We want to build a self-driving field robot that spreads granular fertilizer for vegetable growers. They blend by hand today and give every bed the same mix. This one should carry four fertilizers, 100 kg in all, and dose each one separately along a recorded route, over a strip about 4.5 m wide. The sacks are 25 kg and get tipped in by hand, so the pouring edge can't be higher than 1.3 m. The crop on a bed is up to 550 mm wide and 230 mm high, with 400 mm of bare path between beds. Headlands are short: it has to get onto the next bed, 950 mm over, without driving a loop.

It should run 4 hours on a charge at about 1 m/s and do 6 km/h between fields. Our chargers are 48 V. The steepest beds slope 18%, and it must stand there full with the power off. It lives in mud, rain and fertilizer dust. A stop button on the machine and one on the radio must both kill every drive, and we have to be able to tow it when it's dead. The trailer has 2.1 x 1.4 m of floor and 400 kg of load left for the empty robot. The spreading gear should come off in one piece, because we'll want the vehicle for other jobs.

We expect to sell 30 a year. Parts and shop time together should stay under 25,000 euros each, and anything we spend up front has to pay back within the first year's 30 machines. How it gets made, and by whom, is up to you.

**Design reasoning**

**What the bed and the trailer leave me**

The robot has to stand over a crop 550 wide and 230 high with its wheels in 400 mm paths. From the bed's centre, everything low must lie between 275 and 675 mm. I put the tyres' centres at 415. The hub caps then come in to 316 and the outer faces of the legs reach 605.

I estimate 300 kg empty. Until a robot has been weighed, I calculate loads with 440 kg full, 40 more than the estimate gives.

**Getting to the next bed**

Front steering alone fails here. With a 1,010 mm wheelbase and 45° of lock, the robot turns about a point 1,010 from its centreline, so a U-turn lands 2,020 mm over. The next bed is 950 away. Skid steering turns on the spot, but tears up the path and still can't move sideways. So all four legs steer by ±90°, and the robot drives sideways along the headland.

Driving four such wheels from a central motor would take shafts and bevel gears through every steering axis. A motor in each hub needs only a cable, which comes up through a 13 mm bore in the steering shaft.

Each tyre stands directly under its steering axis, so driving doesn't pull at the steering. Scrubbing on the spot is the hard case. About 78% of the full weight is on the rear axle, or 1,700 N a wheel, and 0.8 x 1,700 N x 0.05 m gives 68 N m. A 1.27 N m servo through 5:1 and a 40:1 worm gives 1.27 x 200 x 0.38 = 96 N m. The reducer is rated at 85. The worm holds the angle without a brake, and a hexagon on its free end lets a spanner steer a dead robot.

The shaft runs in two 40 mm tapered roller bearings. A sideways blow of 0.5 g at a rear wheel is 850 N, 628 mm below the lower seat: 534 N m on 6,210 mm³, or 86 MPa. The fillet raises that to about 165, against 195 that C45 endures.

**Wheels that hold on the slope**

Full, the robot pulls downhill with 440 x 9.81 x 0.177 = 764 N, say 770. A spring-applied brake of 22 N m sits on each motor's rotor, ahead of the 5:1 gears, so it gives 110 N m at the wheel. The rear pair alone holds 220 / 0.208 = 1,060 N. A brake on the wheel side would need five times the torque in the same hub.

Motor, gears and brake live in a closed drum with O-rings at all four joints, a lip seal on the axle and a membrane vent, so a cooling wheel draws no water in. The tyre is solid.

**Where 100 kg of granules goes**

Bins on the deck would balance best. But a meter and its spout take 178 mm under a bin, which would put the pouring edge at 1,335 mm. Behind the body the meters can reach down past deck level, and the edge is at 1,183. Two rows of two bins would add 420 mm and make the robot 2.25 m long, too much for the trailer. So four bins stand side by side on the tail, 115 litres in all.

That load hangs 378 mm behind the rear axle. The 41 kg battery goes to the front, 873 mm ahead of that axle: 36 kg m against the load's 38. The nose would lift at about 1,400 N of traction. The drivers limit each wheel to 100 N m, so the rear pair pushes with 960 N at most.

**Four doses, one strip**

A sliding gate would meter by gravity, and its flow would change with damp and shaking. I use fluted rollers instead, two side by side under each bin, 81 cm³ a turn. At 50 rpm that is 4 litres a minute, roughly 150 kg per hectare, averaged over 4.5 m at 1 m/s. A brush strikes the flutes off and covers more than a flute and a land, so a stopped roller also shuts the bin. A slide above lets the meter come off with the bin full.

A boom 4.5 m wide would have to fold, and would need a fan or augers. Four 200 mm discs on two tiers fit in a cage 570 wide. The lower pair throws slowly inward onto the bed, the upper pair outward at 1,500 rpm. Each bin has its own disc, so no hose branches, but no fertilizer reaches the whole strip either.

The module is one welded carrier, held by four clips with M10 bolts into the body and M8 bolts across its posts. Slotted shims take up what welding does to its width. Off the robot, it stands on its two runners. These are 215 mm long and the bins end 920 mm above them, so a push could topple it: it needs a wide-footed stand, put under it before the bolts come out and sized for full bins.

**Thirty a year decides the processes**

Moulds and dies can't pay back on 30 machines, so none of the parts we make needs one. The frame, legs and carrier are S235 tube, sawn, drilled in jigs, welded and powder coated. The 2 mm walls of frame and carrier serve the trailer's limit, as do the 1.5 mm aluminium skins. Sheet parts are laser cut and folded. Shafts and hubs are turned, with the bearing seat and pilot of each hub in one chucking. Spreader casings and meter housings are printed in ASA, which stands sunlight; they get a flat face to print on and metal sleeves under the motor and flange screws.

The cost aim also settles the bins: coated 1 mm steel, with stainless for parts such as discs, vanes, slides and meter covers, where granules would wear a coat off. Reducers, motors, brakes, battery, lidar, receiver and computer are bought.

**Power and stopping**

The battery is 48 V, 105 Ah. Two contactors in series feed all drives. The stop button and the radio's stop act on both channels of a safety relay, which opens both contactors and closes the brakes. Computers stay on from a separate converter. For towing, 24 V from outside on a front socket opens the brakes, and two eye bolts take the rope. The module's thick lead lies on two brackets under the body, and the body's two sockets for the module are in the floor, outside the sweep of the legs.

**Putting it together**

The frame is welded and coated first. Steering housings go in from below, then each leg with its finished wheel, then the reducers from above. Electrics panel, skins and battery follow. The deck carries mast, computers and antennas, and lifts off after four latches, a plug and the laptop's service lead. The module is built on a bench and bolted on after the deck. The antennas are screwed on to their posts at the end.

**Check against the brief**

- Four separate doses: met by layout; each meter still has to be calibrated by weighing.
- 100 kg: the volume is met from 0.87 kg a litre upward; urea, at about 0.75, misses with 86 kg until the bins are made taller; the strength of the clips is to be tested.
- 4.5 m strip: to be tested for the four discs together; missed for each fertilizer alone, as its one disc reaches only part of the strip. All four metered streams must be mixed and shared among all the discs, and the evenness tested. That takes a driven conveyor, for which room has to be found: a chute from an outer bin to the middle would fall 217 mm over 384, under 30°, even with the pouring edge at 1,300 mm.
- Pouring edge: met, 1,183 mm of the 1,300 allowed.
- Crop and paths: met driving straight on firm paths while the robot keeps within 41 mm of its line, which the steering has yet to prove; in mud, wheels that sink 33 mm bring the cage down to the tallest crop, so that is to be tested, and the cage raised if they do. The cage clears the ground by 263 mm, the hub caps stand 632 apart, and the legs stay 70 mm inside the path's far edge. Wheels turned far would touch the crop, so big turns belong on the headland.
- Next bed without a loop: met, ±90° on all wheels lets it drive the 950 mm straight sideways.
- 6 km/h: not shown. 460°/s on a 208 mm radius is 1.67 m/s, just the speed asked, and a tyre squashed by 1 mm already falls short. The hub motors need a faster winding, or proof from their maker that they turn faster under load.
- 4 hours: 5.04 kWh at an estimated 1,250 W is 4.0 hours with no reserve, and the conveyor for mixing comes on top, so the battery as drawn misses it. The battery must grow by the conveyor's share and a reserve; the real draw is to be tested.
- Standing on 18%: met, 1,060 N against 770. Climbing it in soft soil can ask more than the motors' lasting 1,060 N; to be tested, with stronger motors if these overheat.
- Both stops and towing: to be tested; the circuit and the eye bolts provide for them.
- Trailer floor: met, about 1.83 x 1.26 m with the wheels at their widest, on 2.1 x 1.4.
- 400 kg empty: 300 estimated, 340 assumed for the loads; to be weighed.
- Spreading gear off in one piece: met as far as the joint goes, with four M8 bolts, two plugs and the service lead to undo; setting it down safely waits for the stand.
- Mud, rain and dust: to be tested.
- 25,000 euros: not costed, nor is the payback of the jigs over 30 machines; both sums are due before release. No moulds, coated bins and catalogue drives serve it.

Weak spots, all still open:

- The funnels' end walls slope only 27°, so the last granules need shaking. They must be redrawn at 45°, which raises the edge by 67 mm to 1,250, still under 1,300.
- The spreader mouths are open, so the robot must be off before a hand goes near. Each needs bars that keep fingers off the disc; their gaps have to be worked out and the throw tested through them. The sieve's 9 mm slots must end up narrower than those gaps, or lumps jam behind the bars.
- The wheel bearings' outer rings lose their press fit in warm aluminium and rely on retaining compound. Its hold in the hottest hub has to be worked out; if that is too little, the seats need steel sleeves.
- The full module pulls each upper clip with about 1.9 kN. In a folded 6 mm clip like the lower ones, that could bend the 29 x 6 section left at the M10 bolt's hole, 20 mm from the middle of the pulled arm, with up to 220 MPa: close to yield before any jolt. So the upper pair is cut from 40 mm plate, 12 mm thick where it lies on the body, and takes longer M10 bolts. If jolts treble the pull, 5,700 N x 20 mm on 696 mm³ gives 164 MPa, against the 225 at which such plate yields. Three times is my assumption, so the clips need a strain test before rough ground.

**Patchy strips, bare discs and a module that can topple**

The model that follows has none of these yet: mixing, bars, stand. All three hold up its release, as do the larger battery and the taller, steeper bins.

design.py (build123d, millimetres) builds the pieces and their assembly, and ends with product, the parts list, where each made piece names the folder of its shop programs. Its other words: bodies: what moves as one, the first standing still; joins: how the copies of a body hold; joints: a tree, each at 0 in the pose drawn; stops: copies that meet at the end of a range; couples: gears, screws, belts and cables; rolls: how it runs on the floor; cables: drawn only; order: each copy with the way it comes from, and how far; show: about six seconds of the product at work; along: threaded on before the wire is fixed; carries: the load of its use; yearly: how many are made in a year; spec: the ratings, loads, sizes and flows of such a product; drives: what moves each axis; tools: tool points with their payload; tolerances: datums, sizes and fits that matter, by piece. Part 1 of 6:

FILE: design.py
"""Field fertilizing robot: four steered hub-motor legs under a box body, and a four-bin spreading module on the tail (+x)."""

import math
from functools import cache

from build123d import *


SHEET, THICK_SHEET, PLATE = 1.5, 2, 3
PITCH = {3: 0.5, 4: 0.7, 5: 0.8, 6: 1, 8: 1.25, 10: 1.5}
CLEAR = {3: 3.4, 4: 4.5, 5: 5.5, 6: 6.6, 8: 9, 10: 11}
RIVET_NUT, SMALL_RIVET_NUT, RIVET_NUT_L, CLINCH_HOLE = 7, 6, 9, 5.4  # holes of flush M5 and M4 rivet nuts, their length, hole of an M4 clinch nut
PRESS, WHEEL_PRESS, ROTOR_PRESS = 0.02, 0.014, 0.008  # off the radius of a bearing's seat: steering housing, wheel hubs (pressed with retaining compound), steel rotor
WELD_PLAY, DOWEL, DOWEL_SLIP = 0.6, 6, 6.02  # on the diameter of a pilot's hole in a plate that welding will draw; dowels, and the holes that slip over them
BOND_PLAY = 0.03  # pins that nothing shuts in are set with retaining compound
BONDED_SEAL, BONDED_SEAL_M6 = (5.7, 10, 1), (6.7, 11, 1)  # under a screw in a tight wall
LIMITERS = {4: (4.3, 6, 10, 1), 5: (5.3, 7, 12, 1)}  # bore, barrel, flange and its thickness of the sleeves in printed flanges

# Body
BODY_L, BODY_W, BODY_Z, DECK_Z = 1200, 1020, 620, 840
FRAME_X, FRAME_Y = BODY_L / 2 - SHEET, BODY_W / 2 - SHEET
RAIL, TUBE, SMALL_TUBE, TUBE_WALL = 40, 25, 20, 2  # square tubes of the frame
RAIL_Z, FRAME_TOP = 646, 835
RAIL_TOP, RAIL_MID = RAIL_Z + RAIL, RAIL_Z + RAIL / 2
POST_L = FRAME_TOP - TUBE - RAIL_TOP
POST_MID = RAIL_TOP + POST_L / 2
CROSS_X, OUTER_POST_X, LATCH_Y = 157, 560, 420
SIDE_POSTS = (-OUTER_POST_X, -CROSS_X, CROSS_X, OUTER_POST_X)
SKIN_SCREW_Z = (673, 798)
END_SCREW_Y, LOW_SCREW_Z = (-344, -306, 306, 344), 654
WALL_PLATE, WALL_PLATE_Z = (62, 44), 648  # under the screws beside each lower hitch clip
LATCH_Z = (748, SKIN_SCREW_Z[1])
HITCH_Y, HITCH_Z = 270, (RAIL_MID, 785)
SLEEVE_D, SLEEVE_HOLE, POST_SLEEVE_D, POST_SLEEVE_HOLE = 15, 15.25, 12, 12.2  # keep the hitch and carrier bolts from crushing their tubes
CORNER_PLATE, CORNER_CUT, CORNER_T = 190, 70, 10
FLOOR_T, FLOOR_LAP, DECK_T, DECK_LIP, DECK_GAP, GASKET_W, GASKET_T, RIB_Y = 1, 9.5, 2, 15, 3, 18, 4.5, 187
DECK_SEAT, DECK_PIN, DECK_PIN_HOLE, DECK_PIN_X, GRIP_X, GRIP_PITCH = (24, 30, 6), (8, 16), 8.4, 559, 535, 120  # the deck's ribs lie on four seats, and one rib takes both pins, in a hole and a slot; a grip at each end
HANGER_X, HANGER_Y, HANGER_Z, FOOT, FOOT_L = (-96, 281), 493, 530, 30, 46
STEP_X, STEP_L, STEP_Z, STEP_TABS, STEP_TAB_W, STEP_TOP = -15, 268, 608, 109, 20, 665
SOCKETS = ((-215, -315), (480, -280))  # power and signal sockets of the module, in the floor and outside the legs' sweep
SOCKET_D, PANEL_AT = 28, ((-275, 730), (275, 730), (275, 780))  # main switch, charge socket and brake release socket on the front wall
TOW_EYE, TOW_THREAD = (45, 25, 8, 17), 22  # ring, its hole, collar and shank of the two eye bolts in the front rail; their bushes' thread

# Steering; heights from the underside of the housing
WHEELBASE, TRACK, STEER_RANGE, STEER_STOP, GEARHEAD_RATIO, WORM_RATIO = 1010, 830, 90, 95, 5, 40
HOUSING_H, HOUSING_D, HOUSING_PILOT, HOUSING_FLANGE, HOUSING_FLANGE_T, HOUSING_PCD = 80, 90, 92, 145, 16, 118
HOUSING_SINK, BORE_EASE = (18, 10.5), 1
STOP_R, STOP_D, STOP_PIN_L, STOP_LUG_L, STOP_BUFFER = 52, 10, 36, 24, 16  # a buffered pin under the housing meets two lugs on the leg
TAPER_BORE, TAPER_OD, TAPER_W, TAPER_CUP, TAPER_Z = 40, 68, 19, 14.5, (8, 61)  # tapered roller bearings 32008
STEER_SEAL, DUST_RING_T, LOCK_NUT = (48, 70, 8), 0.3, (58, 12)
FLANGE_D, FLANGE_Z, FLANGE_T, FLANGE_PCD, SPIGOT_D, SPIGOT_L = 78, -24, 12, 64, 40, 5
STEM_D, STEM_FROM, STEM_TOP, STEM_BORE, STEM_THREAD_FROM, STEM_FILLET = 25, 94, 172, 13, 78, 1
KEY_W, KEY_H, KEY_SEAT, STEER_KEY_L, STEER_KEY_Z = 8, 7, 4, 63, 135
REDUCER_Z, REDUCER_H, REDUCER_HALF, REDUCER_BACK, WORM_OFFSET, REDUCER_NOSE = 100, 85, 60, 84, 50, 80  # NMRV 050
REDUCER_HUB_L, REDUCER_PILOT, REDUCER_PCD, REDUCER_THREAD = 92, 70, 85, 10  # its hollow shaft, and the pilot and blind M8 holes of each face
WORM_WHEEL_R, WORM_STUB = 39, (12, 7)  # pitch radius; the hexagon by which a spanner steers a dead robot
TORQUE_ARM_T, TORQUE_ARM_R, TORQUE_REACH, TORQUE_POST, TORQUE_SCREW_Y = 4, 53, 80, (16, 40), 10  # the reducer rides on the shaft, and an arm on a post keeps it from turning
SERVO_SIDE, SERVO_PCD, SERVO_PILOT, SERVO_SHAFT, SERVO_L, GEARHEAD_L = 60, 70, 50, 14, 150, 62  # 60 mm servo flange

# Leg; from the steering axis at the floor, outboard is -y
AXLE_Z, LEG_W, LEG_TOP, LEG_OUT, LEG_IN, LEG_HEAD = 208, 134, 615, -190, -95, 43
LEG_BEND, HEAD_LOW, THROAT_Z, THROAT_R, BOSS_R = 20, 500, 452, 75, 92
KINK_Z = AXLE_Z + math.sqrt(BOSS_R**2 - (LEG_W / 2 - SHEET) ** 2) + 0.1
BOSS_FACETS = ((-177, 196), (-122, AXLE_Z - BOSS_R))
ARM_W, ARM_H, ARM_WALL, HEAD_T, HEAD_W, HEAD_FROM, AXLE_PLATE_T = 80, 40, 3, 10, 96, -70, 10
HEAD_TOP = BODY_Z + FLANGE_Z
ARM_Z = HEAD_TOP - HEAD_T - ARM_H / 2
AXLE_FACE = LEG_IN - SHEET
UPRIGHT_Y, UPRIGHT_LOW, ARM_END, TONGUE_TOP, LINER_LOW = AXLE_FACE - AXLE_PLATE_T - ARM_H / 2, 262, 34, 300, 278
BAR, CABLE_Z, CABLE_HOLE = 10, 560, 22
GUSSET_LOW, GUSSET_TIP = 170, 10  # carry the upright's side walls down past the axle
MOTOR_PLUG, PLUG_Z = (24, 80, 0, -171), 320  # diameter, length, x and y of the plug under the cover
SLANT = math.degrees(math.atan2(HEAD_LOW - THROAT_Z, LEG_HEAD - LEG_IN))
SLANT_BAR_Y = -3
COVER_BARS = (
    (SLANT_BAR_Y, HEAD_LOW - (LEG_HEAD - SLANT_BAR_Y) * math.tan(math.radians(SLANT)) + (SHEET + BAR / 2) / math.cos(math.radians(SLANT)), SLANT),
    (AXLE_FACE - BAR / 2, 455, 0),
    (AXLE_FACE - BAR / 2, 313, 0),
)

# Wheel; along its axle from the middle of the tyre, inboard is +z
TYRE_R, TYRE_W, CROWN_R, LUGS = AXLE_Z, 104, 186, 12
COVER_R, COVER_IN, COVER_T, RIM_PCD, RIM_SCREWS = 154, 41, 5, 278, 8
DRUM_OD, DRUM_ID, REGISTER, WHEEL_RATIO = 290, 262, 3, 5
HUB_D, HUB_PILOT, HUB_PCD, HUB_SCREWS = 128, 94, 108, 6
OUTER_HUB, INNER_HUB = (17, 98, -76), (7, 66, 92)  # flange, diameter of the boss, and its end
OUTER_BEARING, WHEEL_BEARING, ROTOR_BEARING, WHEEL_SEAL, CAP_D = (60, 85, 13, 67), (25, 52, 15, 33.6), (30, 47, 9, 36), (60, 75, 8), 45  # 6912, 6205 and 6906
AXLE_ROOT, AXLE_D, AXLE_SPIGOT, AXLE_THREAD, AXLE_FILLET, AXLE_PCD, AXLE_TAP = 60, 30, (20, 8), 20, 2, 44, 17
AXLE_SHOULDER, INNER_BEARING_Z, AXLE_END, PLANET_KEY = -50, 68, 95, (46, 40)  # the key's middle and length
LEAD_D, LEAD_HOLE, PLATE_LEAD_HOLE, CORE_D = 10, 12, 17, 3.2  # the motor's lead runs straight through the axle's root
ROTOR_BEARING_Z, SPACER = -29, (35, 18)  # the rotor's two bearings stand one spacer apart
BRAKE_R, BRAKE_PCD, BRAKE_Z, BRAKE_STACK = 65, 80, -31, (12, 0.3, 3.2, 4.5, 3)  # magnet, air gap, armature, disc and counter plate
STATOR_R, GEAR_RING_R, ROTOR_HUB, ROTOR_FLATS, FLATS_PLAY = 95, 110, 56, 53, 0.03
TYRE_SQUEEZE, HUB_THREAD, WHEEL_VENT_R = 1, 11, 41
RIM_RING, HUB_RING, RING_CORD, RING_GROOVE = 264, 118, 2, (2.7, 1.5)  # bores of the O-rings in the wheel's four joints, squeezed by a quarter
CIRCLIP, CIRCLIP_GROOVE, ROOT_FLOAT = (55, 2, 4.7, 6.7), 2.15, 2  # DIN 472 52 x 2: groove's diameter, thickness, width and lugs; the 6205 locates the wheel, and the 6912 floats by so much
BEARING_OUT, ROOT_BEARING_Z = INNER_BEARING_Z + WHEEL_BEARING[2], AXLE_SHOULDER - ROOT_FLOAT - OUTER_BEARING[2]

# Electrics in the body
BATTERY, BATTERY_X, TRAY_Z, TRAY_W = (360, 480, 140), -368, 655, 560
STRAP_W, STRAP_FOOT, STRAP_GAP, STRAP_PAD, BUFFER = 40, 30, 4, 6, (10, 200, 18)
PANEL, PANEL_SCREW_Y = (354, 880, 5), 312
PANEL_TOP = RAIL_TOP + PANEL[2]
DRIVER, MODULE_CONVERTER, CONTROL_CONVERTER, CONTROLLER = (150, 95, 45), (220, 130, 60), (120, 70, 35), (150, 110, 40)
CONTACTOR, FUSE_HOLDER, BRANCH_FUSE, BUS_BAR, EAR, EAR_T = (90, 55, 72), (120, 40, 36), (84, 26, 26), (150, 28, 26), 14, 4
DRIVER_AT = [(x, y) for y in (-378, 378) for x in (-90, 90)]
MODULE_CONVERTER_AT, CONTROL_CONVERTER_AT, CONTROLLER_AT = (-50, -235), (-95, 235), (85, 235)
CONTACTORS_AT, FUSE_AT, BUS_AT, STOP_BOARD_AT = ((-110, -120), (-110, -40)), (-100, 60), ((70, -90), (70, -30)), (85, 90)
PRECHARGE, PRECHARGE_AT, SAFETY_RELAY, SAFETY_RELAY_AT = (100, 30, 28), (0, 19), (130, 46, 60), (-90, 135)
DECK_PLUG, DECK_PLUG_AT = (28, 90), (-325, 302, 666)
CONTROL_FUSE_AT, MODULE_FUSE_AT, CHARGE_FUSE_AT = (-110, 5), (70, -140), (-19, -140)
STOP_BOARD, STOP_BOARD_HOLES, BOARD_T, SPACER_H = (140, 70), (130, 60), 1.6, 10
STOP_PLUGS = {"supply": (-35, -24), "relay": (-17, -24), "contactor": (8, -24), "controller": (31, -24), "release": (54, 24), **{f"brake {k + 1}": (22 * k - 33, 24) for k in range(4)}}

# Deck
GANTRY_X, GANTRY_TUBE, GANTRY_BEAM, GANTRY_TOP, GANTRY_FOOT, GANTRY_SCREW = -453, 50, 25, 1096, (100, 60, 5), 39
MAST_W, MAST_D, MAST_H, MAST_SEAT, MAST_WINDOW, MAST_RUNG, MAST_HOLE_PITCH, MAST_SCREW = 96, 40, 202, 58, 62, 44, 16, (-25, 24)
MAST_X, MAST_FOOT_T = GANTRY_X + GANTRY_TUBE / 2, 5
LIDAR_D, LIDAR_X, LIDAR_STACK = 104, -12, (20, 44, 19)
CAMERA, CAMERA_Z, CAMERA_X, CAMERA_SCREW = (66, 50, 56), 104, -62, 16
HOOD, HOOD_X, HOOD_FLANGE, HOOD_SCREW_X, WINDOW_FRAME, TAPE_T = (260, 250, 232), -290, 18, 100, 12, 1
STOP_X, BUTTON_HOLE, LINK_BOX, LINK_AT = 56, 22.3, (50, 22, 75), (58, 112)  # 22 mm control holes
COMPUTER, SHELF, SHELF_FOOT, DECK_HOLE = (190, 150, 60), (150, 180, 100), 18, (-398, 88, 26)
BOOT_H, DECK_CABLES = 20, ((2.5, 3.5, 6), (0, -5, 5), (-4, 2, 4))  # place and diameter of the supply, data and stop cables in the deck's boot
RECEIVER, RECEIVER_AT, INERTIAL, INERTIAL_AT, RADIO, RADIO_AT, PLUG_PITCH = (140, 90, 62), (0, 30), (66, 40, 24), (-37, -55), (70, 44, 24), (37, -55), 14
ANTENNA_AT, ANTENNA_D, ANTENNA_POST, ANTENNA_CABLE, AERIAL_AT = (-368, 332), 165, 85, 3, (-440, -136)
ANTENNA_PAD, ANTENNA_SOCKET, BOOT = (84, 5), (42, 0, -2), (12, 30)  # the white plate under each post; the black plugs of antennas and lidar
HOOD_SEAL, VENT_D, VENT_Z = (1.5, 1), 12, 150  # the hood's gasket, free and squeezed, and its membrane vent
LAPTOP, LAPTOP_AT, LAPTOP_TURN, SCREEN_H, SCREEN_LEAN = (365, 245, 18), (74, 136), 51, 226, 20
PAD, PAD_AT, PAD_TURN = (230, 140, 2), (30, -232), 39

# Carrier
CAGE_Y, CAGE_FRONT, CAGE_REAR, CAGE_Z, KNEE_Z, HEEL_X = 285, 653, 967, 263, 392, 752
RIM_Z, RIM_W, MID_RAIL_X, BACK_TOP, BACK_SCREW_Z = 846, BODY_W, 795, 1077, 1067
RIM_TOP = RIM_Z + SMALL_TUBE
MOUNT_Z, CLIP_T, UPPER_CLIP_T, CLIP_H, CLIP_TAB, TIE_W = (585, 860), 6, 12, 40, 42, 30  # the upper clips take the module's pull
MOUNT_X = CAGE_FRONT - TUBE / 2
HITCH_SHIM, HITCH_SHIMS = (24, 40, 1), 2  # slotted leaves fill the room between clip and post: two at the drawn width, none to four as the cage comes out of welding
CLIP_Y = CAGE_Y + HITCH_SHIMS * HITCH_SHIM[2]
SHELF_FRONT, SHELF_LIP, TIER_Z, STRUT_X = 721, 14, (CAGE_Z + TUBE + PLATE, 480), 772
SEAT_W = 970
SHELF_WINDOW, SHELF_WINDOW_X = 130, -12  # under each tub and its drain
CAGE_GUSSET, CAGE_GUSSET_TIP, CAGE_GUSSET_Y = (180, 56), 4, 7  # a pair under each tie of the rim

# Hopper
BINS, BIN_PITCH, BIN_L, BIN_W, BIN_T, BIN_TOP, FUNNEL_TOP, OUTLET = 4, 256, 420, 250, 1, 1183, 945, (140, 160)
BIN_X = CAGE_FRONT + SMALL_TUBE + BIN_L / 2
BIN_Y = [(k - (BINS - 1) / 2) * BIN_PITCH for k in range(BINS)]
OPENING, BIN_FLANGE = (116, 140), (-98, 78, 194)  # the way into the meter; front, rear and width of the bin's flange
GATE, GATE_EAR, GATE_LIP, GATE_OPEN, GATE_TRAVEL, GATE_PLAY = (180, 152), (14, 5), 16, -60, 126, 0.3  # the shut-off slide
GATE_PAD, GATE_PAD_X = (10, 60, 4.5), -89  # presses the slide against the bin's flange
BIN_Z = RIM_TOP + PLATE + 2 * THICK_SHEET
BIN_H, FUNNEL_H = BIN_TOP - BIN_Z, FUNNEL_TOP - BIN_Z
LID_LIP, LID_GAP, LID_OPEN, HINGE_Y, HINGE_W, HINGE_AT = 10, 1, 125, 80, 50, (-BIN_L / 2 - 13, 4)
DRIP_LIP, DRIP_GAP = 7, 6  # the hinged edge reaches over the front wall and drips clear of it
HANDLE_X, HANDLE_PITCH, HANDLE_H = 132, 74, 35
LID_RIB, HINGE_BAR, HINGE_BAR_Z = (380, 12, 5), (6, 15), -22  # carry a push on the open lid into the bin's sides
SIEVE, SIEVE_T, SIEVE_SLOT, SIEVE_BAR, SIEVE_BAR_X = (410, 242), 1, (88, 9), (10, 6), 100

# Meter, about its roller
METER_Z, METER_W, METER_FLANGE, METER_SCREW, THROAT_W = 799, 81, (122, 194, 6), (45, 90), 76
METER_TOP = RIM_TOP - METER_Z
ROLLER_D, ROLLER_L, FLUTES, FLUTE_D, FLUTE_PCD, HEX, HEX_PLAY, JOURNAL, BUSH_D = 60, 40, 8, 16, 56, 12, 0.2, 10, 12  # two rollers side by side give 81 cm3 a turn
ROLLER_GAP, METER_FLOAT, METER_FRONT = 0.7, 0.8, -64
METER_BOLTS, METER_TUBE = ((-56, 22), (38, -4), (22, -36)), (5.2, 8)  # the bolts clamp the covers on steel tubes, not on the print
BRUSH_TILT, BRUSH_W, BRUSH_FREE, BRUSH_BACK, BRUSH_ROOM = 60, 26, 14, (30, 7), (18, 20)  # lean, width and free length of the bristles, their back, and the room before and behind their middle
SPOUT_TILT, SPOUT_OFFSET, SPOUT_MOUTH, SPOUT_NECK, SPOUT_L = 35, 12, 38, 92, 116  # from plumb; then across and along the spout, from the roller's axis
HOSE_BORE, HOSE_WALL, SPIGOT, SPIGOT_BORE, HOSE_LAP = 32, 1.5, 32.6, 26, 22
HOSE_WAY, HOSE_BEND, HOSE_LEADS = ((796, 359, 650), (741, 268, 557), (724, 182, 480), (732, 143, 444)), 35, (8, 27)  # the long hoses' way, the short ones' bends; all fall at 40 degrees or more
GEARBOX_W, GEARBOX_GAP, MOTOR_SLANT, MOTOR_OFFSET = 58, 5, 55, 18
GEARBOX_Y = METER_W / 2 + PLATE + GEARBOX_GAP + GEARBOX_W / 2

# Spreaders, about their discs
SPREADER_X, SPREADER_Y, TUB_R, TUB_H, TUB_WALL, TOP_T = 870, 128, 125, 64, 3, 4
NOZZLE, WIDE_MOUTH, WIDE_TURN = ((128, 72), (160, 55)), ((172, 76),), -18
INLET_X, INLET_LEAN, INLET_L = -92, 25, 54
DISC_D, DISC_Z, DISC_VANES, DISC_VANE, SPINDLE_FLAT = 200, 18, 4, (75, 26), 7  # the gaps round and under the disc are wider than a granule
DISC_SENSES, DISC_RPM = (1, -1, -1, 1), (1000, 1500)  # the lower pair throws inward and slowly, on the bed; the upper pair outward: a band 4.5 m wide
SWEEPER, DRAIN_X, DRAIN_D, LINER = (76, 7), -70, 8, (0.5, 56, 212)  # sweepers under the disc; the wear liner's thickness, height and arc
TUB_RIBS, MOUTH_RIM = (105, 152, 180, 208, 255), (6, 3)  # angles of the upright ribs; length and height of the bead round the wide mouth
DISC_MOTOR_D, DISC_MOTOR_H, DISC_MOTOR_PCD = 63, 84, 48
VANE_L, VANE_H, VANE_OFFSET, VANE_PIVOT, VANE_CORNER = 106, 62, 14, (146, 73), 4  # the blades' corners are rounded so as not to cut
VANES = ((0, -1, 0), (0, 1, 30), (1, -1, -15), (1, 1, 38), (3, -1, 0))  # spreader, side, angle as set
VANE_RANGES = ((-66, 89), (-89, 42), (-21, 89), (-89, 66), (-66, 89))  # until each blade meets its nozzle or its neighbour

# Control box
BOX, BOX_Y, BOX_Z, BOX_LID, BOX_WALL = (100, 270, 178), -280, 779, 45, 3
BOX_SCREWS = ((-95, RIM_Z + SMALL_TUBE / 2 - BOX_Z), (95, RIM_Z + SMALL_TUBE / 2 - BOX_Z), (TUBE / 2 - CAGE_Y - BOX_Y, -72))
START_AT, GLANDS, INLET_AT, GLAND_PCD, GLAND_CABLE = (70, -58), ((62, -95), (62, -55)), (62, 40), 10.6, 5
LOOM_AT, LOOM_R, LOOM_TIES = (956, -445), 13.5, (690, 725, 760, 795)
LOOP_TIES = (((994.4, -396.4, 627.4), (-0.65, -0.76, 0)), ((973.9, -424.3, 642.2), (-0.41, -0.49, 0.77)))  # middle and axis of the ties on the loom's loop
CONDUIT_D, CONDUIT_X, CONDUIT_Z, CONDUIT_TIES, CONDUIT_GAP = 20, 668, (405, 810), (430, 495, 660, 770), 3  # down each front post of the cage
CONDUIT_Y = CAGE_Y - TUBE - CONDUIT_GAP - CONDUIT_D / 2
CONTROL_BOARD, CONTROL_BOARD_HOLES, BOARD_BOSS = (200, 110), (190, 100), 14
CONTROL_PLUGS = {"supply": (88, 0), "bus": (-80, 30), "service": (-80, 5), "start": (-80, -30), **{f"{name} {k + 1}": (32 * k - 30, y) for name, y in (("meter", 44), ("disc", -44)) for k in range(4)}}

BOTTOM, TOP = (Align.CENTER, Align.CENTER, Align.MIN), (Align.CENTER, Align.CENTER, Align.MAX)
X, Y, Z = Vector(1, 0, 0), Vector(0, 1, 0), Vector(0, 0, 1)


# Sketches and features that many pieces share


def outline(*points):
    with BuildSketch() as sketch:
        Polygon(*points, align=None)
    return sketch.sketch


def shifted(path, by):
    """The line that runs beside a path of corners, so far to its left."""
    ways = [(Vector(b) - Vector(a)).normalized() for a, b in zip(path, path[1:])]
    lefts = [Vector(-w.Y, w.X) for w in (ways[0], *ways, ways[-1])]
    return [Vector(p) + (a + b) * (by / (1 + a.dot(b))) for p, a, b in zip(path, lefts, lefts[1:])]


def strip(path, t, radii=None):
    """Section of a folded sheet that lies to the left of the path; inside radii are one thickness unless given."""
    radii = radii or [t] * (len(path) - 2)
    left = [(Vector(b) - Vector(a)).cross(Vector(c) - Vector(b)).Z > 0 for a, b, c in zip(path, path[1:], path[2:])]
    far = shifted(path, t)
    with BuildSketch() as sketch:
        with BuildLine():
            FilletPolyline(*path, radius=[r + t * turn for r, turn in zip(radii, left)])
            FilletPolyline(*far, radius=[r + t * (not turn) for r, turn in zip(radii, left)])
            Line(path[0], far[0])
            Line(path[-1], far[-1])
        make_face()
    return sketch.sketch


def ring_of(count, pcd, start=0):
    return [(pcd / 2 * math.cos(a), pcd / 2 * math.sin(a)) for a in (math.radians(start + k * 360 / count) for k in range(count))]


def corners_of(x, y):
    return [(i * x, j * y) for j in (-1, 1) for i in (-1, 1)]


def facing(at, way):
    """The plane of a face that looks this way; its axes are the two others, in the order x, y, z."""
    way = Vector(way)
    return Vector(at), way, [v for v in (X, Y, Z) if abs(v.dot(way)) < 0.5]


def spots_on(face, spots):
    at, way, (u, v) = face
    return [Plane(at + u * a + v * b, z_dir=way).location for a, b in spots]


def drill(face, spots, d, depth):
    with Locations(*spots_on(face, spots)):
        Cylinder(d / 2, depth, align=TOP, mode=Mode.SUBTRACT)


def tap(face, spots, d, depth):
    """Blind threads, with the core hole three pitches deeper."""
    drill(face, spots, d, depth)
    drill(face, spots, round(d - PITCH[d], 1), depth + 3 * PITCH[d])


def up(z=0):
    return facing((0, 0, z), Z)


def down(z=0):
    return facing((0, 0, z), -Z)


def near(y=0):
    return facing((0, y, 0), -Y)


def tube(length, w, h, wall=TUBE_WALL, mitres=(0, 0)):
    """A hollow section along x, as long as its middle line; a positive mitre makes the +y side longer."""
    with BuildSketch(Plane.YZ) as section:
        RectangleRounded(w, h, 1.5 * wall)
        RectangleRounded(w - 2 * wall, h - 2 * wall, wall / 2, mode=Mode.SUBTRACT)
    extrude(section.sketch, amount=length / 2 + w, both=True)
    for end, angle in zip((-1, 1), mitres):
        split(bisect_by=Plane((end * length / 2, 0, 0), z_dir=(-end, math.tan(math.radians(angle)), 0)))


def turned(*points):
    revolve(Plane.XZ * outline(*points), Axis.Z)


def sleeve(inner, outer, z0, z1):
    turned((inner, z0), (outer, z0), (outer, z1), (inner, z1))


def rims(part, *circles):
    """The round edges about z with these radii and heights."""
    return [e for e in part.edges().filter_by(GeomType.CIRCLE) if any(abs(e.radius - r) < 0.02 and (e.arc_center - Vector(0, 0, z)).length < 0.02 for r, z in circles)]


def block(x0, x1, y0, y1, z0, z1, mode=Mode.ADD):
    with Locations(((x0 + x1) / 2, (y0 + y1) / 2, (z0 + z1) / 2)):
        Box(abs(x1 - x0), abs(y1 - y0), abs(z1 - z0), mode=mode)


def rod(at, way, d, length, mode=Mode.ADD):
    with Locations(Plane(at, z_dir=way).location):
        Cylinder(d / 2, length, align=BOTTOM, mode=mode)


def key_seat(shaft_d, z, length):
    """A DIN 6885 seat on the +y side of a shaft along z."""
    with BuildSketch(Plane.XZ.offset(KEY_SEAT - shaft_d / 2)) as seat:
        with Locations((0, z)):
            SlotOverall(length, KEY_W, rotation=90)
    extrude(seat.sketch, amount=-KEY_H, mode=Mode.SUBTRACT)


def key_way(shaft_d, z0, z1):
    block(-KEY_W / 2, KEY_W / 2, 0, shaft_d / 2 + KEY_H - KEY_SEAT + 0.3, z0, z1, Mode.SUBTRACT)


def channel(width, depth):
    """The outside of a channel whose back is at 0 and whose legs point down."""
    return [(width / 2, -depth), (width / 2, 0), (-width / 2, 0), (-width / 2, -depth)]


def hat(width, height, foot, t):
    """The inside of a hat section that stands on 0."""
    half = width / 2 - t
    return [(-half - t - foot, 0), (-half, 0), (-half, height - t), (half, height - t), (half, 0), (half + t + foot, 0)]


# Frame and skins


def make_side_rail():
    with BuildPart() as p:
        tube(2 * FRAME_X, RAIL, RAIL)
        drill(near(-RAIL / 2), [(x, SKIN_SCREW_Z[0] - RAIL_MID) for x in SIDE_POSTS], SMALL_RIVET_NUT, TUBE_WALL)
        drill(near(-RAIL / 2), [(STEP_X + x, LOW_SCREW_Z - RAIL_MID) for x in (-STEP_TABS, STEP_TABS)], SMALL_RIVET_NUT, TUBE_WALL)
    return p.part


def make_end_rail():
    with BuildPart() as p:
        tube(2 * (FRAME_Y - RAIL), RAIL, RAIL)
        drill(near(-RAIL / 2), [(y, LOW_SCREW_Z - RAIL_MID) for y in END_SCREW_Y], SMALL_RIVET_NUT, TUBE_WALL)
        drill(near(-RAIL / 2), [(-HITCH_Y, 0), (HITCH_Y, 0)], SLEEVE_HOLE, RAIL)
    return p.part


def make_cross_rail():
    with BuildPart() as p:
        tube(2 * (FRAME_Y - RAIL), RAIL, RAIL)
        drill(up(RAIL / 2), [(-PANEL_SCREW_Y, 0), (PANEL_SCREW_Y, 0)], RIVET_NUT, TUBE_WALL)
    return p.part


def make_top_side_rail():
    with BuildPart() as p:
        tube(2 * FRAME_X, TUBE, TUBE)
    return p.part


def make_top_end_rail():
    with BuildPart() as p:
        tube(2 * (FRAME_Y - TUBE), TUBE, TUBE)
    return p.part


def make_post():
    with BuildPart() as p:
        tube(POST_L, TUBE, TUBE)
        drill(near(-TUBE / 2), [(z - POST_MID, 0) for z in LATCH_Z], SMALL_RIVET_NUT, TUBE_WALL)
    return p.part


def make_hitch_post():
    with BuildPart() as p:
        tube(POST_L, RAIL, RAIL)
        drill(near(-RAIL / 2), [(HITCH_Z[1] - POST_MID, 0)], SLEEVE_HOLE, RAIL)
    return p.part


def make_bolt_sleeve():
    with BuildPart() as p:
        sleeve(CLEAR[10] / 2, SLEEVE_D / 2, 0, RAIL)
    return p.part


def make_tow_bush():
    with BuildPart() as p:
        Cylinder(SLEEVE_D / 2, RAIL, align=BOTTOM)
        tap(up(RAIL), [(0, 0)], 10, TOW_THREAD)
    return p.part


def make_tow_eye():
    ring, hole, collar, shank = TOW_EYE
    with BuildPart() as p:
        Cone(hole / 2, hole / 2 - 4, collar, align=BOTTOM)
        with Locations(Plane.XZ * Pos(0, ring / 2 + 1)):
            Torus((ring + hole) / 4, (ring - hole) / 4)
        Cylinder(5, shank, align=TOP)
    return p.part


def make_corner_plate():
    """About the steering axis; the corner of the frame is toward +x, -y."""
    edge = FRAME_X - WHEELBASE / 2
    back = edge - CORNER_PLATE
    with BuildPart() as p:
        extrude(outline((back, -edge), (edge, -edge), (edge, -back), (back + CORNER_CUT, -back), (back, -back - CORNER_CUT)), amount=CORNER_T)
        drill(up(CORNER_T), [(0, 0)], HOUSING_PILOT + WELD_PLAY, CORNER_T)
        drill(up(CORNER_T), ring_of(4, HOUSING_PCD, 45), 10, CORNER_T)
    return p.part


def make_deck_seat():
    """On the inside of a top end rail, at y = 0."""
    length, width, t = DECK_SEAT
    with BuildPart() as p:
        block(-width / 2, width / 2, 0, length, -t, 0)
        fillet(p.edges().filter_by(Axis.Z).group_by(Axis.Y)[-1], 5)
        drill(up(), [(0, FRAME_X - TUBE - DECK_PIN_X)], DECK_PIN[0] + BOND_PLAY, t)
    return p.part


def make_floor():
    half_l, half_w = FRAME_X - RAIL + FLOOR_LAP, FRAME_Y - RAIL + FLOOR_LAP
    x, y = FRAME_X - CORNER_PLATE - 1, FRAME_Y - CORNER_PLATE - 1
    with BuildPart() as p:
        with BuildSketch():
            Rectangle(2 * half_l, 2 * half_w)
            for i, j in corners_of(1, 1):
                add(outline(*[(i * a, j * b) for a, b in ((x, FRAME_Y), (x, y + CORNER_CUT), (x + CORNER_CUT, y), (FRAME_X, y), (FRAME_X, FRAME_Y))][:: i * j]), mode=Mode.SUBTRACT)
            with Locations(*SOCKETS):
                Circle(SOCKET_D / 2 + 0.25, mode=Mode.SUBTRACT)
            with Locations(*corners_of(OUTER_POST_X - RAIL, HITCH_Y), (0, 0)):  # drains
                Circle(4, mode=Mode.SUBTRACT)
        extrude(amount=FLOOR_T)
    return p.part


def skin(width):
    block(-width / 2, width / 2, 0, SHEET, BODY_Z, FRAME_TOP)


def make_side_skin():
    with BuildPart() as p:
        skin(BODY_L)
        drill(near(), [(x, z) for x in SIDE_POSTS for z in SKIN_SCREW_Z], CLEAR[4], SHEET)
        drill(near(), [(STEP_X + x, LOW_SCREW_Z) for x in (-STEP_TABS, STEP_TABS)], CLEAR[4], SHEET)
    return p.part


def end_skin():
    skin(2 * FRAME_Y)
    drill(near(), [(y, LOW_SCREW_Z) for y in END_SCREW_Y] + [(y, z) for y in (-LATCH_Y, LATCH_Y) for z in LATCH_Z], CLEAR[4], SHEET)


def make_front_skin():
    with BuildPart() as p:
        end_skin()
        drill(near(), [(-y, z) for y, z in PANEL_AT], SOCKET_D + 0.5, SHEET)
        drill(near(), [(y, RAIL_MID) for y in (-HITCH_Y, HITCH_Y)], CLEAR[10], SHEET)
    return p.part


def make_rear_skin():
    with BuildPart() as p:
        end_skin()
        drill(near(), [(y, z) for y in (-HITCH_Y, HITCH_Y) for z in HITCH_Z], CLEAR[10], SHEET)
    return p.part


WALL_PLATE_Y = sum(END_SCREW_Y[2:]) / 2


def make_wall_plate():
    with BuildPart() as p:
        with BuildSketch(Plane.XZ):
            RectangleRounded(*WALL_PLATE, 3)
        extrude(amount=THICK_SHEET)
        drill(near(-THICK_SHEET), [(y - WALL_PLATE_Y, LOW_SCREW_Z - WALL_PLATE_Z) for y in END_SCREW_Y[2:]], CLEAR[4], THICK_SHEET)
    return p.part


def make_side_bracket():
    """A ledge along the lower edge of the side, hung on two tabs."""
    top = STEP_TOP - STEP_Z
    with BuildPart() as p:
        extrude(Plane.YZ * strip([(-18, 0), (0, 0), (0, 18)], THICK_SHEET), amount=STEP_L / 2, both=True)
        with BuildSketch(Plane.XZ) as tabs:
            with Locations((-STEP_TABS, top / 2 + 4), (STEP_TABS, top / 2 + 4)):
                RectangleRounded(STEP_TAB_W, top - 8, 4)
        extrude(tabs.sketch, amount=THICK_SHEET)
        drill(near(-THICK_SHEET), [(x, LOW_SCREW_Z - STEP_Z) for x in (-STEP_TABS, STEP_TABS)], CLEAR[4], THICK_SHEET)
    return p.part


HANGER_POST_L = RAIL_Z - FOOT - HANGER_Z - TUBE / 2


def make_hanger_foot():
    with BuildPart() as p:
        tube(FOOT_L, FOOT, FOOT)
    return p.part


def make_hanger_post():
    with BuildPart() as p:
        tube(HANGER_POST_L, TUBE, TUBE, mitres=(45, 0))
    return p.part


def make_hanger_bar():
    with BuildPart() as p:
        tube(2 * HANGER_Y, TUBE, TUBE, mitres=(45, 45))
    return p.part


# Electrics in the body

TRAY_L = FRAME_X - RAIL - CROSS_X - RAIL / 2
STRAP_SCREWS = [(0, side * (BATTERY[1] / 2 + THICK_SHEET + STRAP_FOOT - 11)) for side in (-1, 1)]
UNITS_ON_PANEL = [*((DRIVER, at) for at in DRIVER_AT), (MODULE_CONVERTER, MODULE_CONVERTER_AT), (CONTROL_CONVERTER, CONTROL_CONVERTER_AT), (CONTROLLER, CONTROLLER_AT), (FUSE_HOLDER, FUSE_AT), *((BUS_BAR, at) for at in BUS_AT)]
UNITS_ON_PANEL += [*((BRANCH_FUSE, at) for at in (CONTROL_FUSE_AT, MODULE_FUSE_AT, CHARGE_FUSE_AT)), *((CONTACTOR, at) for at in CONTACTORS_AT), (PRECHARGE, PRECHARGE_AT), (SAFETY_RELAY, SAFETY_RELAY_AT)]


def ears(size, at=(0, 0)):
    return [(at[0] + side * (size[0] - EAR) / 2, at[1]) for side in (-1, 1)]


def board_holes(pitch, at=(0, 0)):
    return [(at[0] + x, at[1] + y) for x, y in corners_of(pitch[0] / 2, pitch[1] / 2)]


def make_battery_tray():
    lip = RAIL_TOP - TRAY_Z - 6
    with BuildPart() as p:
        extrude(Plane.XZ * strip([(-TRAY_L / 2, lip), (-TRAY_L / 2, 0), (TRAY_L / 2, 0), (TRAY_L / 2, lip)], THICK_SHEET), amount=TRAY_W / 2, both=True)
        drill(up(THICK_SHEET), STRAP_SCREWS, RIVET_NUT, THICK_SHEET)
    return p.part


def make_battery_strap():
    with BuildPart() as p:
        extrude(Plane.YZ * strip(hat(BATTERY[1] + 2 * THICK_SHEET + 1, BATTERY[2] + STRAP_GAP + THICK_SHEET, STRAP_FOOT, THICK_SHEET), THICK_SHEET), amount=STRAP_W / 2, both=True)
        drill(up(THICK_SHEET), STRAP_SCREWS, CLEAR[5], THICK_SHEET)
    return p.part


def make_strap_pad():
    with BuildPart() as p:
        Box(STRAP_W, BATTERY[1] - 20, STRAP_PAD, align=TOP)
    return p.part


def make_battery_buffer():
    """On a lip of the tray, at x = 0."""
    thickness, length, height = BUFFER
    with BuildPart() as p:
        extrude(Plane.XZ * outline((0, 0), (thickness, 0), (thickness, height - 4), (thickness - 3, height), (0, height)), amount=length / 2, both=True)
    return p.part


def make_electrics_panel():
    with BuildPart() as p:
        with BuildSketch():
            RectangleRounded(PANEL[0], PANEL[1], 8)
        extrude(amount=PANEL[2])
        drill(up(PANEL[2]), corners_of(CROSS_X, PANEL_SCREW_Y), CLEAR[5], PANEL[2])
        drill(up(PANEL[2]), [spot for size, at in UNITS_ON_PANEL for spot in ears(size, at)], 4, PANEL[2])
        drill(up(PANEL[2]), board_holes(STOP_BOARD_HOLES, STOP_BOARD_AT), 3, PANEL[2])
    return p.part


def bare_board(size, pitch):
    with BuildSketch() as board:
        RectangleRounded(*size, 3)
    extrude(board.sketch, amount=BOARD_T)
    drill(up(BOARD_T), board_holes(pitch), 3.2, BOARD_T)


def make_stop_board():
    with BuildPart() as p:
        bare_board(STOP_BOARD, STOP_BOARD_HOLES)
    return p.part


def make_control_board():
    with BuildPart() as p:
        bare_board(CONTROL_BOARD, CONTROL_BOARD_HOLES)
    return p.part


def make_battery():
    length, width, height = BATTERY
    with BuildPart() as p:
        Box(length, width, height, align=BOTTOM)
        fillet(p.edges().filter_by(Axis.X), 4)
        for y in (10, 60):  # terminal studs under their insulating covers
            block(length / 2 - 39, length / 2 - 11, y - 13, y + 13, height, height + 14)
        for x in (-95, 95):  # folding handles
            block(x - 25, x + 25, -55, 35, height, height + 6)
            block(x - 19, x + 19, -49, 29, height, height + 6, Mode.SUBTRACT)
    return p.part


def cased(size):
    """A bought unit on a base with two screw ears."""
    length, width, height = size
    Box(length, width, EAR_T, align=BOTTOM)
    Box(length - 2 * EAR, width, height - 8, align=BOTTOM)
    drill(up(EAR_T), ears(size), CLEAR[4], EAR_T)


def make_finned_unit(size):
    """A driver, converter or computer: fins on top, with a row of keyed sockets along the -y edge."""
    length, width, height = size
    with BuildPart() as p:
        cased(size)
        with Locations((0, 11, height - 8)), GridLocations(0, 12, 1, int((width - 24) / 12)):
            Box(length - 2 * EAR, 3, 8, align=BOTTOM)
        with Locations((0, 10 - width / 2, height - 8)), GridLocations((length - 2 * EAR) / 5, 0, 5, 1):
            Box((length - 2 * EAR) / 5 - 2, 14, 8, align=BOTTOM)
    return p.part


def make_studded_unit(size, studs):
    """A contactor, fuse holder or bus bar, with its studs in a row on top."""
    with BuildPart() as p:
        cased(size)
        with Locations((0, 0, size[2] - 8)), GridLocations((size[0] - 2 * EAR) / studs, 0, studs, 1):
            Cylinder(6.5, 4, align=BOTTOM)
            Cylinder(4, 8, align=BOTTOM)
    return p.part


def make_small_unit(size, plugs):
    with BuildPart() as p:
        cased(size)
        with Locations((0, 0, size[2] - 8)), GridLocations(PLUG_PITCH, 0, plugs, 1):
            Cylinder(5, 8, align=BOTTOM)
    return p.part


def make_panel_part(head_d, head_h, thread, depth, grip=0):
    """A socket, gland or switch that stands on a panel at z = 0; grip is the length of a switch's handle."""
    with BuildPart() as p:
        Cylinder(head_d / 2, head_h, align=BOTTOM)
        chamfer(rims(p.part, (head_d / 2, head_h)), 2)
        Cylinder(thread / 2, depth, align=TOP)
        if grip:
            block(-grip / 2, grip / 2, -5, 5, head_h, head_h + 14)
    return p.part


def make_deck_plug():
    """Along x, in a saddle on the floor."""
    d, length = DECK_PLUG
    floor = RAIL_Z - DECK_PLUG_AT[2]
    with BuildPart() as p:
        rod((-length / 2, 0, 0), X, d, length)
        chamfer(p.edges().filter_by(GeomType.CIRCLE), 2)
        block(-15, 15, -6, 6, floor, 0)
        block(-30, 30, -14, 14, floor, floor + 2)
    return p.part


def make_gland():
    with BuildPart() as p:
        with BuildSketch():
            RegularPolygon(16, 6, major_radius=False)
        extrude(amount=5)
        turned((0, -10), (12.5, -10), (12.5, 10), (15, 10), (15, 22), (11, 27), (0, 27))
        drill(up(27), [(0, 0)], 18, 12)
        drill(down(-10), [(0, 0)], 18, 17)
        drill(up(27), ring_of(5, GLAND_PCD), GLAND_CABLE, 37)  # the sealing insert
    return p.part


# Deck and what stands on it

DECK_L, DECK_W, DECK_UNDER = BODY_L + 2 * (DECK_GAP + DECK_T), BODY_W + 2 * (DECK_GAP + DECK_T), DECK_Z - DECK_T
RIB_L, DECK_SLOT_FROM = 2 * (FRAME_X - TUBE - 4), DECK_PIN_X - 5
GANTRY_SCREWS = [(GANTRY_X + x, y) for x, y in corners_of(GANTRY_SCREW, RIB_Y)]
GANTRY_POST_L = GANTRY_TOP - GANTRY_BEAM - DECK_Z - GANTRY_FOOT[2]
HOOD_SCREWS = corners_of(HOOD_SCREW_X, HOOD[1] / 2 + HOOD_FLANGE - 7)
SHELF_SCREWS = [(0, side * (SHELF[1] / 2 + SHELF_FOOT - 7)) for side in (-1, 1)]
DECK_NUTS = [(HOOD_X + x, y) for x, y in (*HOOD_SCREWS, *SHELF_SCREWS, *ears(COMPUTER))]
UNITS_ON_SHELF = ((RECEIVER, RECEIVER_AT), (INERTIAL, INERTIAL_AT), (RADIO, RADIO_AT))
SHELF_NUTS = [spot for size, at in UNITS_ON_SHELF for spot in ears(size, at)]
LINK_SCREWS = [(LINK_AT[0], LINK_AT[1] + z) for z in (-28, 28)]
DECK_SCREWS, ANTENNA_SCREWS = [*corners_of(GRIP_X, GRIP_PITCH / 2), AERIAL_AT], [(ANTENNA_AT[0], side * ANTENNA_AT[1]) for side in (-1, 1)]


def make_deck():
    corner = 2 * DECK_T + 0.5
    with BuildPart() as p:
        extrude(Plane.XZ * strip(channel(DECK_L, DECK_LIP), DECK_T), amount=DECK_W / 2 - corner, both=True)
        extrude(Plane.YZ * strip(channel(DECK_W, DECK_LIP), DECK_T), amount=DECK_L / 2 - corner, both=True)
        drill(up(), GANTRY_SCREWS, CLEAR[5], DECK_T)
        drill(up(), DECK_NUTS, CLINCH_HOLE, DECK_T)
        drill(up(), DECK_SCREWS + ANTENNA_SCREWS, CLEAR[6], DECK_T)
        drill(up(), [DECK_HOLE[:2]], DECK_HOLE[2], DECK_T)
    return p.part


def make_deck_rib():
    with BuildPart() as p:
        tube(RIB_L, SMALL_TUBE, SMALL_TUBE)
        drill(up(SMALL_TUBE / 2), [(GANTRY_X + x, 0) for x in (-GANTRY_SCREW, GANTRY_SCREW)], RIVET_NUT, TUBE_WALL)
        drill(down(-SMALL_TUBE / 2), [(-DECK_PIN_X, 0)], DECK_PIN_HOLE, TUBE_WALL)
        with BuildSketch(Plane.XY.offset(-SMALL_TUBE / 2)):  # open to the rib's end
            SlotCenterPoint((RIB_L / 2, 0), (DECK_SLOT_FROM, 0), DECK_PIN_HOLE)
        extrude(amount=TUBE_WALL, mode=Mode.SUBTRACT)
    return p.part


def make_deck_gasket():
    with BuildPart() as p:
        with BuildSketch():
            Rectangle(2 * FRAME_X - 7, 2 * FRAME_Y - 7)
            Rectangle(2 * (FRAME_X - GASKET_W) - 7, 2 * (FRAME_Y - GASKET_W) - 7, mode=Mode.SUBTRACT)
        extrude(amount=GASKET_T)
    return p.part


KEEPER_Z = DECK_Z - DECK_LIP + 4


def make_toggle_latch():
    """On a wall at y = 0, shut: base, lever and the loop that pulls the keeper down."""
    low, high = LATCH_Z
    with BuildPart() as p:
        with BuildSketch(Plane.XZ) as base:
            with Locations((0, (low + high) / 2)):
                SlotOverall(high - low + 22, 24, rotation=90)
        extrude(base.sketch, amount=SHEET)
        extrude(Plane.YZ * outline((-SHEET, low + 9), (-SHEET, high - 9), (-13, high - 9), (-15, high - 20), (-9, low + 9)), amount=9, both=True)
        for x in (-11, 11):
            rod((x, -9, low + 22), Z, 3, KEEPER_Z + 5 - low - 22)
        rod((-12.5, -9, low + 22), X, 4, 25)
        block(-12.5, 12.5, -11, -7, KEEPER_Z + 3, KEEPER_Z + 6)
        drill(near(-SHEET), [(0, z) for z in LATCH_Z], CLEAR[4], SHEET)
    return p.part


def make_latch_keeper():
    with BuildPart() as p:
        extrude(Plane.YZ * outline((0, -3), (0, 7), (-2, 7), (-2, 3), (-11, 3), (-11, 0), (-2, -3)), amount=9, both=True)
    return p.part


def make_gantry_foot():
    with BuildPart() as p:
        with BuildSketch():
            RectangleRounded(*GANTRY_FOOT[:2], 5)
            with Locations((-GANTRY_SCREW, 0), (GANTRY_SCREW, 0)):
                Circle(CLEAR[5] / 2, mode=Mode.SUBTRACT)
            Circle(3, mode=Mode.SUBTRACT)  # vent of the post
        extrude(amount=GANTRY_FOOT[2])
    return p.part


def make_gantry_post():
    with BuildPart() as p:
        tube(GANTRY_POST_L, GANTRY_TUBE, GANTRY_TUBE)
    return p.part


def make_gantry_beam():
    with BuildPart() as p:
        tube(2 * RIB_Y + GANTRY_TUBE, GANTRY_TUBE, GANTRY_BEAM)
        drill(up(GANTRY_BEAM / 2), [(side * MAST_SCREW[1], GANTRY_X - MAST_X - MAST_SCREW[0]) for side in (-1, 1)], RIVET_NUT, TUBE_WALL)
    return p.part

MAST_SCREWS = [(MAST_SCREW[0], side * MAST_SCREW[1]) for side in (-1, 1)]
MAST_HOLES = [(-MAST_D + 13, CAMERA_Z + (k + 0.5) * MAST_HOLE_PITCH) for k in range(-6, 5)]


def make_mast():
    """A channel with two windows in its back and rows of holes in its sides."""
    t = THICK_SHEET
    with BuildPart() as p:
        extrude(Plane.XY.offset(MAST_FOOT_T) * strip([(-MAST_D, -MAST_W / 2), (0, -MAST_W / 2), (0, MAST_W / 2), (-MAST_D, MAST_W / 2)], t), amount=MAST_H - MAST_FOOT_T - PLATE)
        with BuildSketch(Plane.YZ) as windows:
            for low, high in ((14, MAST_RUNG - 6), (MAST_RUNG + 6, MAST_H - 16)):
                with Locations((0, (low + high) / 2)):
                    RectangleRounded(MAST_WINDOW, high - low, 3)
        extrude(windows.sketch, amount=-t, mode=Mode.SUBTRACT)
        drill(near(-MAST_W / 2), MAST_HOLES, CLEAR[4], MAST_W)
    return p.part


def mast_plate(length, t):
    with BuildSketch() as plate:
        RectangleRounded(length, MAST_W, 2 * THICK_SHEET, align=(Align.MAX, Align.CENTER))
    extrude(plate.sketch, amount=t)


def make_mast_foot():
    with BuildPart() as p:
        mast_plate(GANTRY_TUBE, MAST_FOOT_T)
        drill(up(MAST_FOOT_T), MAST_SCREWS, CLEAR[5], MAST_FOOT_T)
    return p.part


def make_mast_seat():
    with BuildPart() as p:
        mast_plate(MAST_SEAT, PLATE)
        drill(up(PLATE), [(LIDAR_X, 0)], 6.8, PLATE)  # for the lidar's 1/4-20 screw
    return p.part


CAMERA_BRACKET_SCREWS = MAST_HOLES[5:7]


def make_camera_bracket():
    half, back = MAST_W / 2 - THICK_SHEET, MAST_HOLES[0][0] + 9
    with BuildPart() as p:
        extrude(Plane.XY.offset(CAMERA_Z) * strip([(back, half), (CAMERA_X, half), (CAMERA_X, -half), (back, -half)], THICK_SHEET), amount=20, both=True)
        drill(near(-half), CAMERA_BRACKET_SCREWS, CLINCH_HOLE, 2 * half)
        drill(facing((CAMERA_X, 0, 0), -X), [(y, CAMERA_Z) for y in (-CAMERA_SCREW, CAMERA_SCREW)], CLEAR[4], THICK_SHEET)
    return p.part


def make_camera():
    length, width, height = CAMERA
    with BuildPart() as p:
        block(-length, 0, -width / 2, width / 2, -height / 2, height / 2)
        fillet(p.edges().filter_by(Axis.X), 5)
        rod((-length / 2, 0, -height / 2), -Z, 12, 10)
        drill(facing((0, 0, 0), X), [(-CAMERA_SCREW, 0), (CAMERA_SCREW, 0)], 4, 10)
    return p.part


def make_camera_lens():
    with BuildPart() as p:
        turned((0, 0), (20, 0), (20, 8), (23, 10), (23, 24), (19, 24), (17, 20), (0, 20))
    return p.part


LIDAR_SOCKET_WAY = Vector(-1, -1).normalized()
LIDAR_SOCKET = LIDAR_SOCKET_WAY * (LIDAR_D / 2 + 2) + Z * 11


def make_plug_boot():
    d, length = BOOT
    with BuildPart() as p:
        turned((0, 0), (d / 2, 0), (d / 2, length / 2), (d / 2 - 1, length / 2), (d / 4 + 0.5, length), (0, length))
    return p.part


def make_lidar_base():
    with BuildPart() as p:
        Cylinder(LIDAR_D / 2, LIDAR_STACK[0], align=BOTTOM)
        chamfer(rims(p.part, (LIDAR_D / 2, 0)), 3)
        rod(LIDAR_SOCKET, -LIDAR_SOCKET_WAY, BOOT[0], 10)
        drill(down(), [(0, 0)], 6.35, 12)
    return p.part


def make_lidar_window():
    with BuildPart() as p:
        Cylinder(LIDAR_D / 2 - 1, LIDAR_STACK[1], align=BOTTOM)
    return p.part


def make_lidar_cap():
    with BuildPart() as p:
        Cylinder(LIDAR_D / 2, LIDAR_STACK[2], align=BOTTOM)
        fillet(rims(p.part, (LIDAR_D / 2, LIDAR_STACK[2])), 5)
    return p.part


HOOD_PATH = [(y, z + HOOD_SEAL[1]) for y, z in hat(HOOD[1], HOOD[2] - HOOD_SEAL[1], HOOD_FLANGE, SHEET)]
HOOD_SEAM = (HOOD[1] / 2 - SHEET, HOOD[2] - 20)  # the right wall is welded on and ground flush, as the whole hood would strike the brake's ram


def hood_shell(path):
    extrude(Plane.YZ * strip(path, SHEET), amount=HOOD[0] / 2 - SHEET, both=True)
    drill(up(HOOD_SEAL[1] + SHEET), HOOD_SCREWS, CLEAR[4], SHEET)
    drill(near(-HOOD[1] / 2), [LINK_AT], DECK_HOLE[2], HOOD[1])


def make_hood():
    _, width, height = HOOD
    with BuildPart() as p:
        hood_shell([*HOOD_PATH[:4], HOOD_SEAM])
        drill(up(height), [(STOP_X, 0)], BUTTON_HOLE, SHEET)
        drill(near(-width / 2), LINK_SCREWS, CLEAR[4], SHEET)
    return p.part


def make_hood_side():
    with BuildPart() as p:
        hood_shell([HOOD_SEAM, *HOOD_PATH[4:]])
    return p.part


def hood_end():
    with BuildSketch(Plane.YZ) as wall:
        with Locations((0, HOOD_SEAL[1])):
            Rectangle(HOOD[1], HOOD[2] - HOOD_SEAL[1], align=(Align.CENTER, Align.MIN))
        fillet(wall.vertices().group_by(Axis.Y)[-1], 2 * SHEET)
    extrude(wall.sketch, amount=SHEET)


def make_hood_front():
    """The hood is shut; the computer's heat leaves through the aluminium deck."""
    with BuildPart() as p:
        hood_end()
        drill(facing((0, 0, 0), -X), [(0, VENT_Z)], VENT_D, SHEET)
    return p.part


def make_hood_vent():
    hole = VENT_D / 2
    with BuildPart() as p:
        turned((0, -5), (hole + 2, -5), (hole + 3, -3), (hole + 3, 0), (hole, 0), (hole, SHEET), (hole + 1, SHEET), (hole - 1, SHEET + 4), (3, SHEET + 4), (3, -2), (0, -2))
    return p.part


def make_hood_gasket():
    with BuildPart() as p:
        with BuildSketch():
            Rectangle(HOOD[0] + 2, HOOD[1] + 2 * HOOD_FLANGE)
            Rectangle(HOOD[0] - 9, HOOD[1] - 10, mode=Mode.SUBTRACT)
            with Locations(*HOOD_SCREWS):
                Circle(CLEAR[4] / 2, mode=Mode.SUBTRACT)
        extrude(amount=HOOD_SEAL[0])
    return p.part


def window_opening(lap, radius):
    with BuildSketch(Plane.YZ) as opening:
        with Locations((0, HOOD[2] / 2)):
            RectangleRounded(HOOD[1] - 2 * (WINDOW_FRAME - lap), HOOD[2] - 2 * (WINDOW_FRAME - lap), radius)
    return opening.sketch


def make_window_frame():
    with BuildPart() as p:
        hood_end()
        extrude(window_opening(0, 3), amount=SHEET, mode=Mode.SUBTRACT)
    return p.part


def make_window_tape():
    with BuildPart() as p:
        extrude(window_opening(7, 5), amount=-TAPE_T)
        extrude(window_opening(1, 3), amount=-TAPE_T, mode=Mode.SUBTRACT)
    return p.part


def make_window():
    with BuildPart() as p:
        extrude(window_opening(7, 5), amount=-PLATE)
    return p.part
